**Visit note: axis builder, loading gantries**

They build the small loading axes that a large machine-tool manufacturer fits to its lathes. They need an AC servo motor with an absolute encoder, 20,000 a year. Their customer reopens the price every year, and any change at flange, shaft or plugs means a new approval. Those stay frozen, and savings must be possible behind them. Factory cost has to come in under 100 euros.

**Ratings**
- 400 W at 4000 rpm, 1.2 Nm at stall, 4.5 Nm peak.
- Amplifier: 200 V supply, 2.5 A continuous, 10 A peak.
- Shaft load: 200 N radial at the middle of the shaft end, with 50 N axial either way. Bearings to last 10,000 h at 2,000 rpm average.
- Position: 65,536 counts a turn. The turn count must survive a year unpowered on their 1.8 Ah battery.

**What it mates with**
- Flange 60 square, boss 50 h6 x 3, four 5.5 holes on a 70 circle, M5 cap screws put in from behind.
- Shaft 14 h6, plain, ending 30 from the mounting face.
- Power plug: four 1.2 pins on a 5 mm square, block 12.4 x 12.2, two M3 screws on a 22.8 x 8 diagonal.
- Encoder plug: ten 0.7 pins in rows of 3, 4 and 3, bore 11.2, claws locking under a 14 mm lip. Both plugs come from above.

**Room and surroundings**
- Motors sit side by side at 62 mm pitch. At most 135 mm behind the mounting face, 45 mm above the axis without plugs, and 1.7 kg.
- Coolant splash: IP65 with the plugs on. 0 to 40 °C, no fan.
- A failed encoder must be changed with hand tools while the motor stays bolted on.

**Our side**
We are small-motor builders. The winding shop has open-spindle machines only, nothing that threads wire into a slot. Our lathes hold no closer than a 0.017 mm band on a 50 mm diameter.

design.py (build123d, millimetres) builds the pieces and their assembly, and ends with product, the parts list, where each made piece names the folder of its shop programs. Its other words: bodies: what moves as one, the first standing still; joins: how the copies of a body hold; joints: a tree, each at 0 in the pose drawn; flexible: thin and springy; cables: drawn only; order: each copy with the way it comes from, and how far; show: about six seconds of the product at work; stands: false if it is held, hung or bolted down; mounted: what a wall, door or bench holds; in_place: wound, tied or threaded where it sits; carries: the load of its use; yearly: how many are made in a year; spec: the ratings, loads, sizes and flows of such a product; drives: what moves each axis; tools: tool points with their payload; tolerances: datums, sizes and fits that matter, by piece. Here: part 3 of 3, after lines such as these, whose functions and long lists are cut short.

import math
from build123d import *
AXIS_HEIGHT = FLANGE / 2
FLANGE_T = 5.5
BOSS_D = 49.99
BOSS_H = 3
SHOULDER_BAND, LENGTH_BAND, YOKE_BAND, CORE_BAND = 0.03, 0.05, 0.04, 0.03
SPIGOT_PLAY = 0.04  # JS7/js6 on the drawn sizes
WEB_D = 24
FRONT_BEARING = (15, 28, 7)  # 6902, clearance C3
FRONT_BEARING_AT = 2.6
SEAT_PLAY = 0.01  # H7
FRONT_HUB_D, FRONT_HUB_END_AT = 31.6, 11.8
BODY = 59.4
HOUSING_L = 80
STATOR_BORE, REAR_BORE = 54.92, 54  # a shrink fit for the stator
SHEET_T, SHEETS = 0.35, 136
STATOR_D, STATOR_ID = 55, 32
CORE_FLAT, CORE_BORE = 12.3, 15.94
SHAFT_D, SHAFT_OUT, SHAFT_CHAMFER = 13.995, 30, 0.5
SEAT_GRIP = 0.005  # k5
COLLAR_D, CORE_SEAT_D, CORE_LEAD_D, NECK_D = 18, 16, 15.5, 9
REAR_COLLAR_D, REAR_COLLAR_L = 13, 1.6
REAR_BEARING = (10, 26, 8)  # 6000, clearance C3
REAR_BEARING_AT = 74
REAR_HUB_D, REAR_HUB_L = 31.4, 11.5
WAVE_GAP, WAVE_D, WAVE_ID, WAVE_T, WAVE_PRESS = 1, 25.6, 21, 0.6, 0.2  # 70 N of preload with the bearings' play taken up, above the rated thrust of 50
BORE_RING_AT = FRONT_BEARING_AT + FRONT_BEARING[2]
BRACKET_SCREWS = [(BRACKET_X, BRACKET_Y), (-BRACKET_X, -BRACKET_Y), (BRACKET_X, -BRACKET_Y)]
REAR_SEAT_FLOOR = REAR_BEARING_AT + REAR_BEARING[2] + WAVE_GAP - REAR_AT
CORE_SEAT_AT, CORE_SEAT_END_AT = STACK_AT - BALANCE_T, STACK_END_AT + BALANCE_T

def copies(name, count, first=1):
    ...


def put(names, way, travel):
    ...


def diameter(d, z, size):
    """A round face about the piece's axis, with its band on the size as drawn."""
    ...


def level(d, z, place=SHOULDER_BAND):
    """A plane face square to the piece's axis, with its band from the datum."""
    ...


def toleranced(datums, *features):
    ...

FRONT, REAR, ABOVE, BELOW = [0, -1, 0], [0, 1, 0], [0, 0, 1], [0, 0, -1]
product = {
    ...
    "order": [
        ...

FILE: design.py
        put("@socket", ABOVE, 12),  # the phase leads come up through the window and are latched in first; the earth lead goes down it, with its terminal
        put(copies("Socket screw", 2), ABOVE, 14),
        put("Earth terminal-1", REAR, 10), put("@earth screw", REAR, 16),  # from the open rear, where all four leads are then dressed in plain view
        put("Rear bracket-1", REAR, 18),
        put(copies("Bracket screw", len(BRACKET_SCREWS)), REAR, 14),
        put("Wave washer-1", FRONT, 85),  # from here on the motor stands on its rear
        put("@front", FRONT, 100),
        put(copies("Flange screw", 4), FRONT, 20),
        put("@encoder", REAR, 14),
        put("Centre screw-1", REAR, 28),
        put(copies("Short screw", 2, 5), REAR, 28),
        put("Housing gasket-1", REAR, 30),
        put("Board plug-1", REAR, 8),  # it hangs on the cover's harness
        put("@cover", REAR, 30),
        put(copies("Cover screw", 4), REAR, 40),
        put("Cap-1", ABOVE, 10),
        put("Label-1", [-1, 0, 0], 5),
    ],
    "show": [{"move": {"shaft": 90}, "seconds": 0.7}, {"move": {"shaft": 180}, "seconds": 0.7}, {"move": {"shaft": 1440}, "seconds": 2.6, "steady": True}, {"move": {"shaft": 0}, "seconds": 2}],

    # Fits are drawn near the middle of their bands: shaft end 14 h6, journals k5, bearing seats H7. The shoulders set the wave washer's gap
    # The boss has the band of 50 h6 and 0.001 more below it, the closest that turning holds: each one is gauged, and any under 49.984 is scrapped
    "tolerances": {
        "Shaft": toleranced(
            [(FRONT_BEARING[0] + SEAT_GRIP, BORE_RING_AT - 1), (COLLAR_D - 1, BORE_RING_AT)],
            diameter(SHAFT_D, -SHAFT_OUT / 2, [-0.006, 0.005]), diameter(FRONT_BEARING[0] + SEAT_GRIP, BORE_RING_AT - 1, [-0.004, 0.004]),
            diameter(REAR_BEARING[0] + SEAT_GRIP, REAR_BEARING_AT + 1, [-0.004, 0.002]),
            level(REAR_COLLAR_D - 1, REAR_BEARING_AT), level(COLLAR_D - 1, CORE_SEAT_AT, LENGTH_BAND)),
        "Front bracket": toleranced(
            [(BODY - 2, FLANGE_T), (STATOR_BORE - SPIGOT_PLAY, FLANGE_T + 1)],
            diameter(BOSS_D, -BOSS_H / 2, [-0.007, 0.01]), diameter(FRONT_BEARING[1] + SEAT_PLAY, BORE_RING_AT - 1, [-0.01, 0.011]),
            diameter(STATOR_BORE - SPIGOT_PLAY, FLANGE_T + 1, "js6"), level(WEB_D + 1, FRONT_BEARING_AT), level(FRONT_HUB_D - 1, FRONT_HUB_END_AT)),
        "Housing": toleranced(
            [(BODY - 2, 0), (STATOR_BORE, HOUSING_L / 2)],
            diameter(STATOR_BORE, HOUSING_L / 2, "JS7"), diameter(REAR_BORE, HOUSING_L - 1, "JS7"), level(BODY - 2, HOUSING_L, LENGTH_BAND)),
        "Rear bracket": toleranced(
            [(BODY - 2, 0), (REAR_BORE - SPIGOT_PLAY, -1)],
            diameter(REAR_BEARING[1] + SEAT_PLAY, -REAR_HUB_L / 2, [-0.01, 0.011]), diameter(REAR_BORE - SPIGOT_PLAY, -1, "js6"), level(WAVE_ID, REAR_SEAT_FLOOR)),
        "Yoke lamination": {"features": [diameter(STATOR_D, SHEET_T / 2, [-YOKE_BAND, YOKE_BAND])]},
        **{name: {"features": [diameter(CORE_BORE, SHEET_T / 2, [-CORE_BAND, CORE_BAND])]} for name in ("Rotor lamination", "Balance ring")},
    },
    "carries": [{"on": ["Shaft-1"], "newtons": 200}],
    "stands": False,
    "mounted": ["Front bracket-1"],
    "spec": {
        "size": [60, 148.5, 70.5], "grams": 1500, "mates": [["Front bracket-1", "PCD 70"]], "volts": 200, "watts": 400, "ip": 65,  # with both plugs on
        "loads": [{"on": "Shaft-1", "newtons": 50, "way": REAR, "at": [0, -SHAFT_OUT, AXIS_HEIGHT]}, {"joint": "shaft", "newton_metres": 4.5}],
    },
}
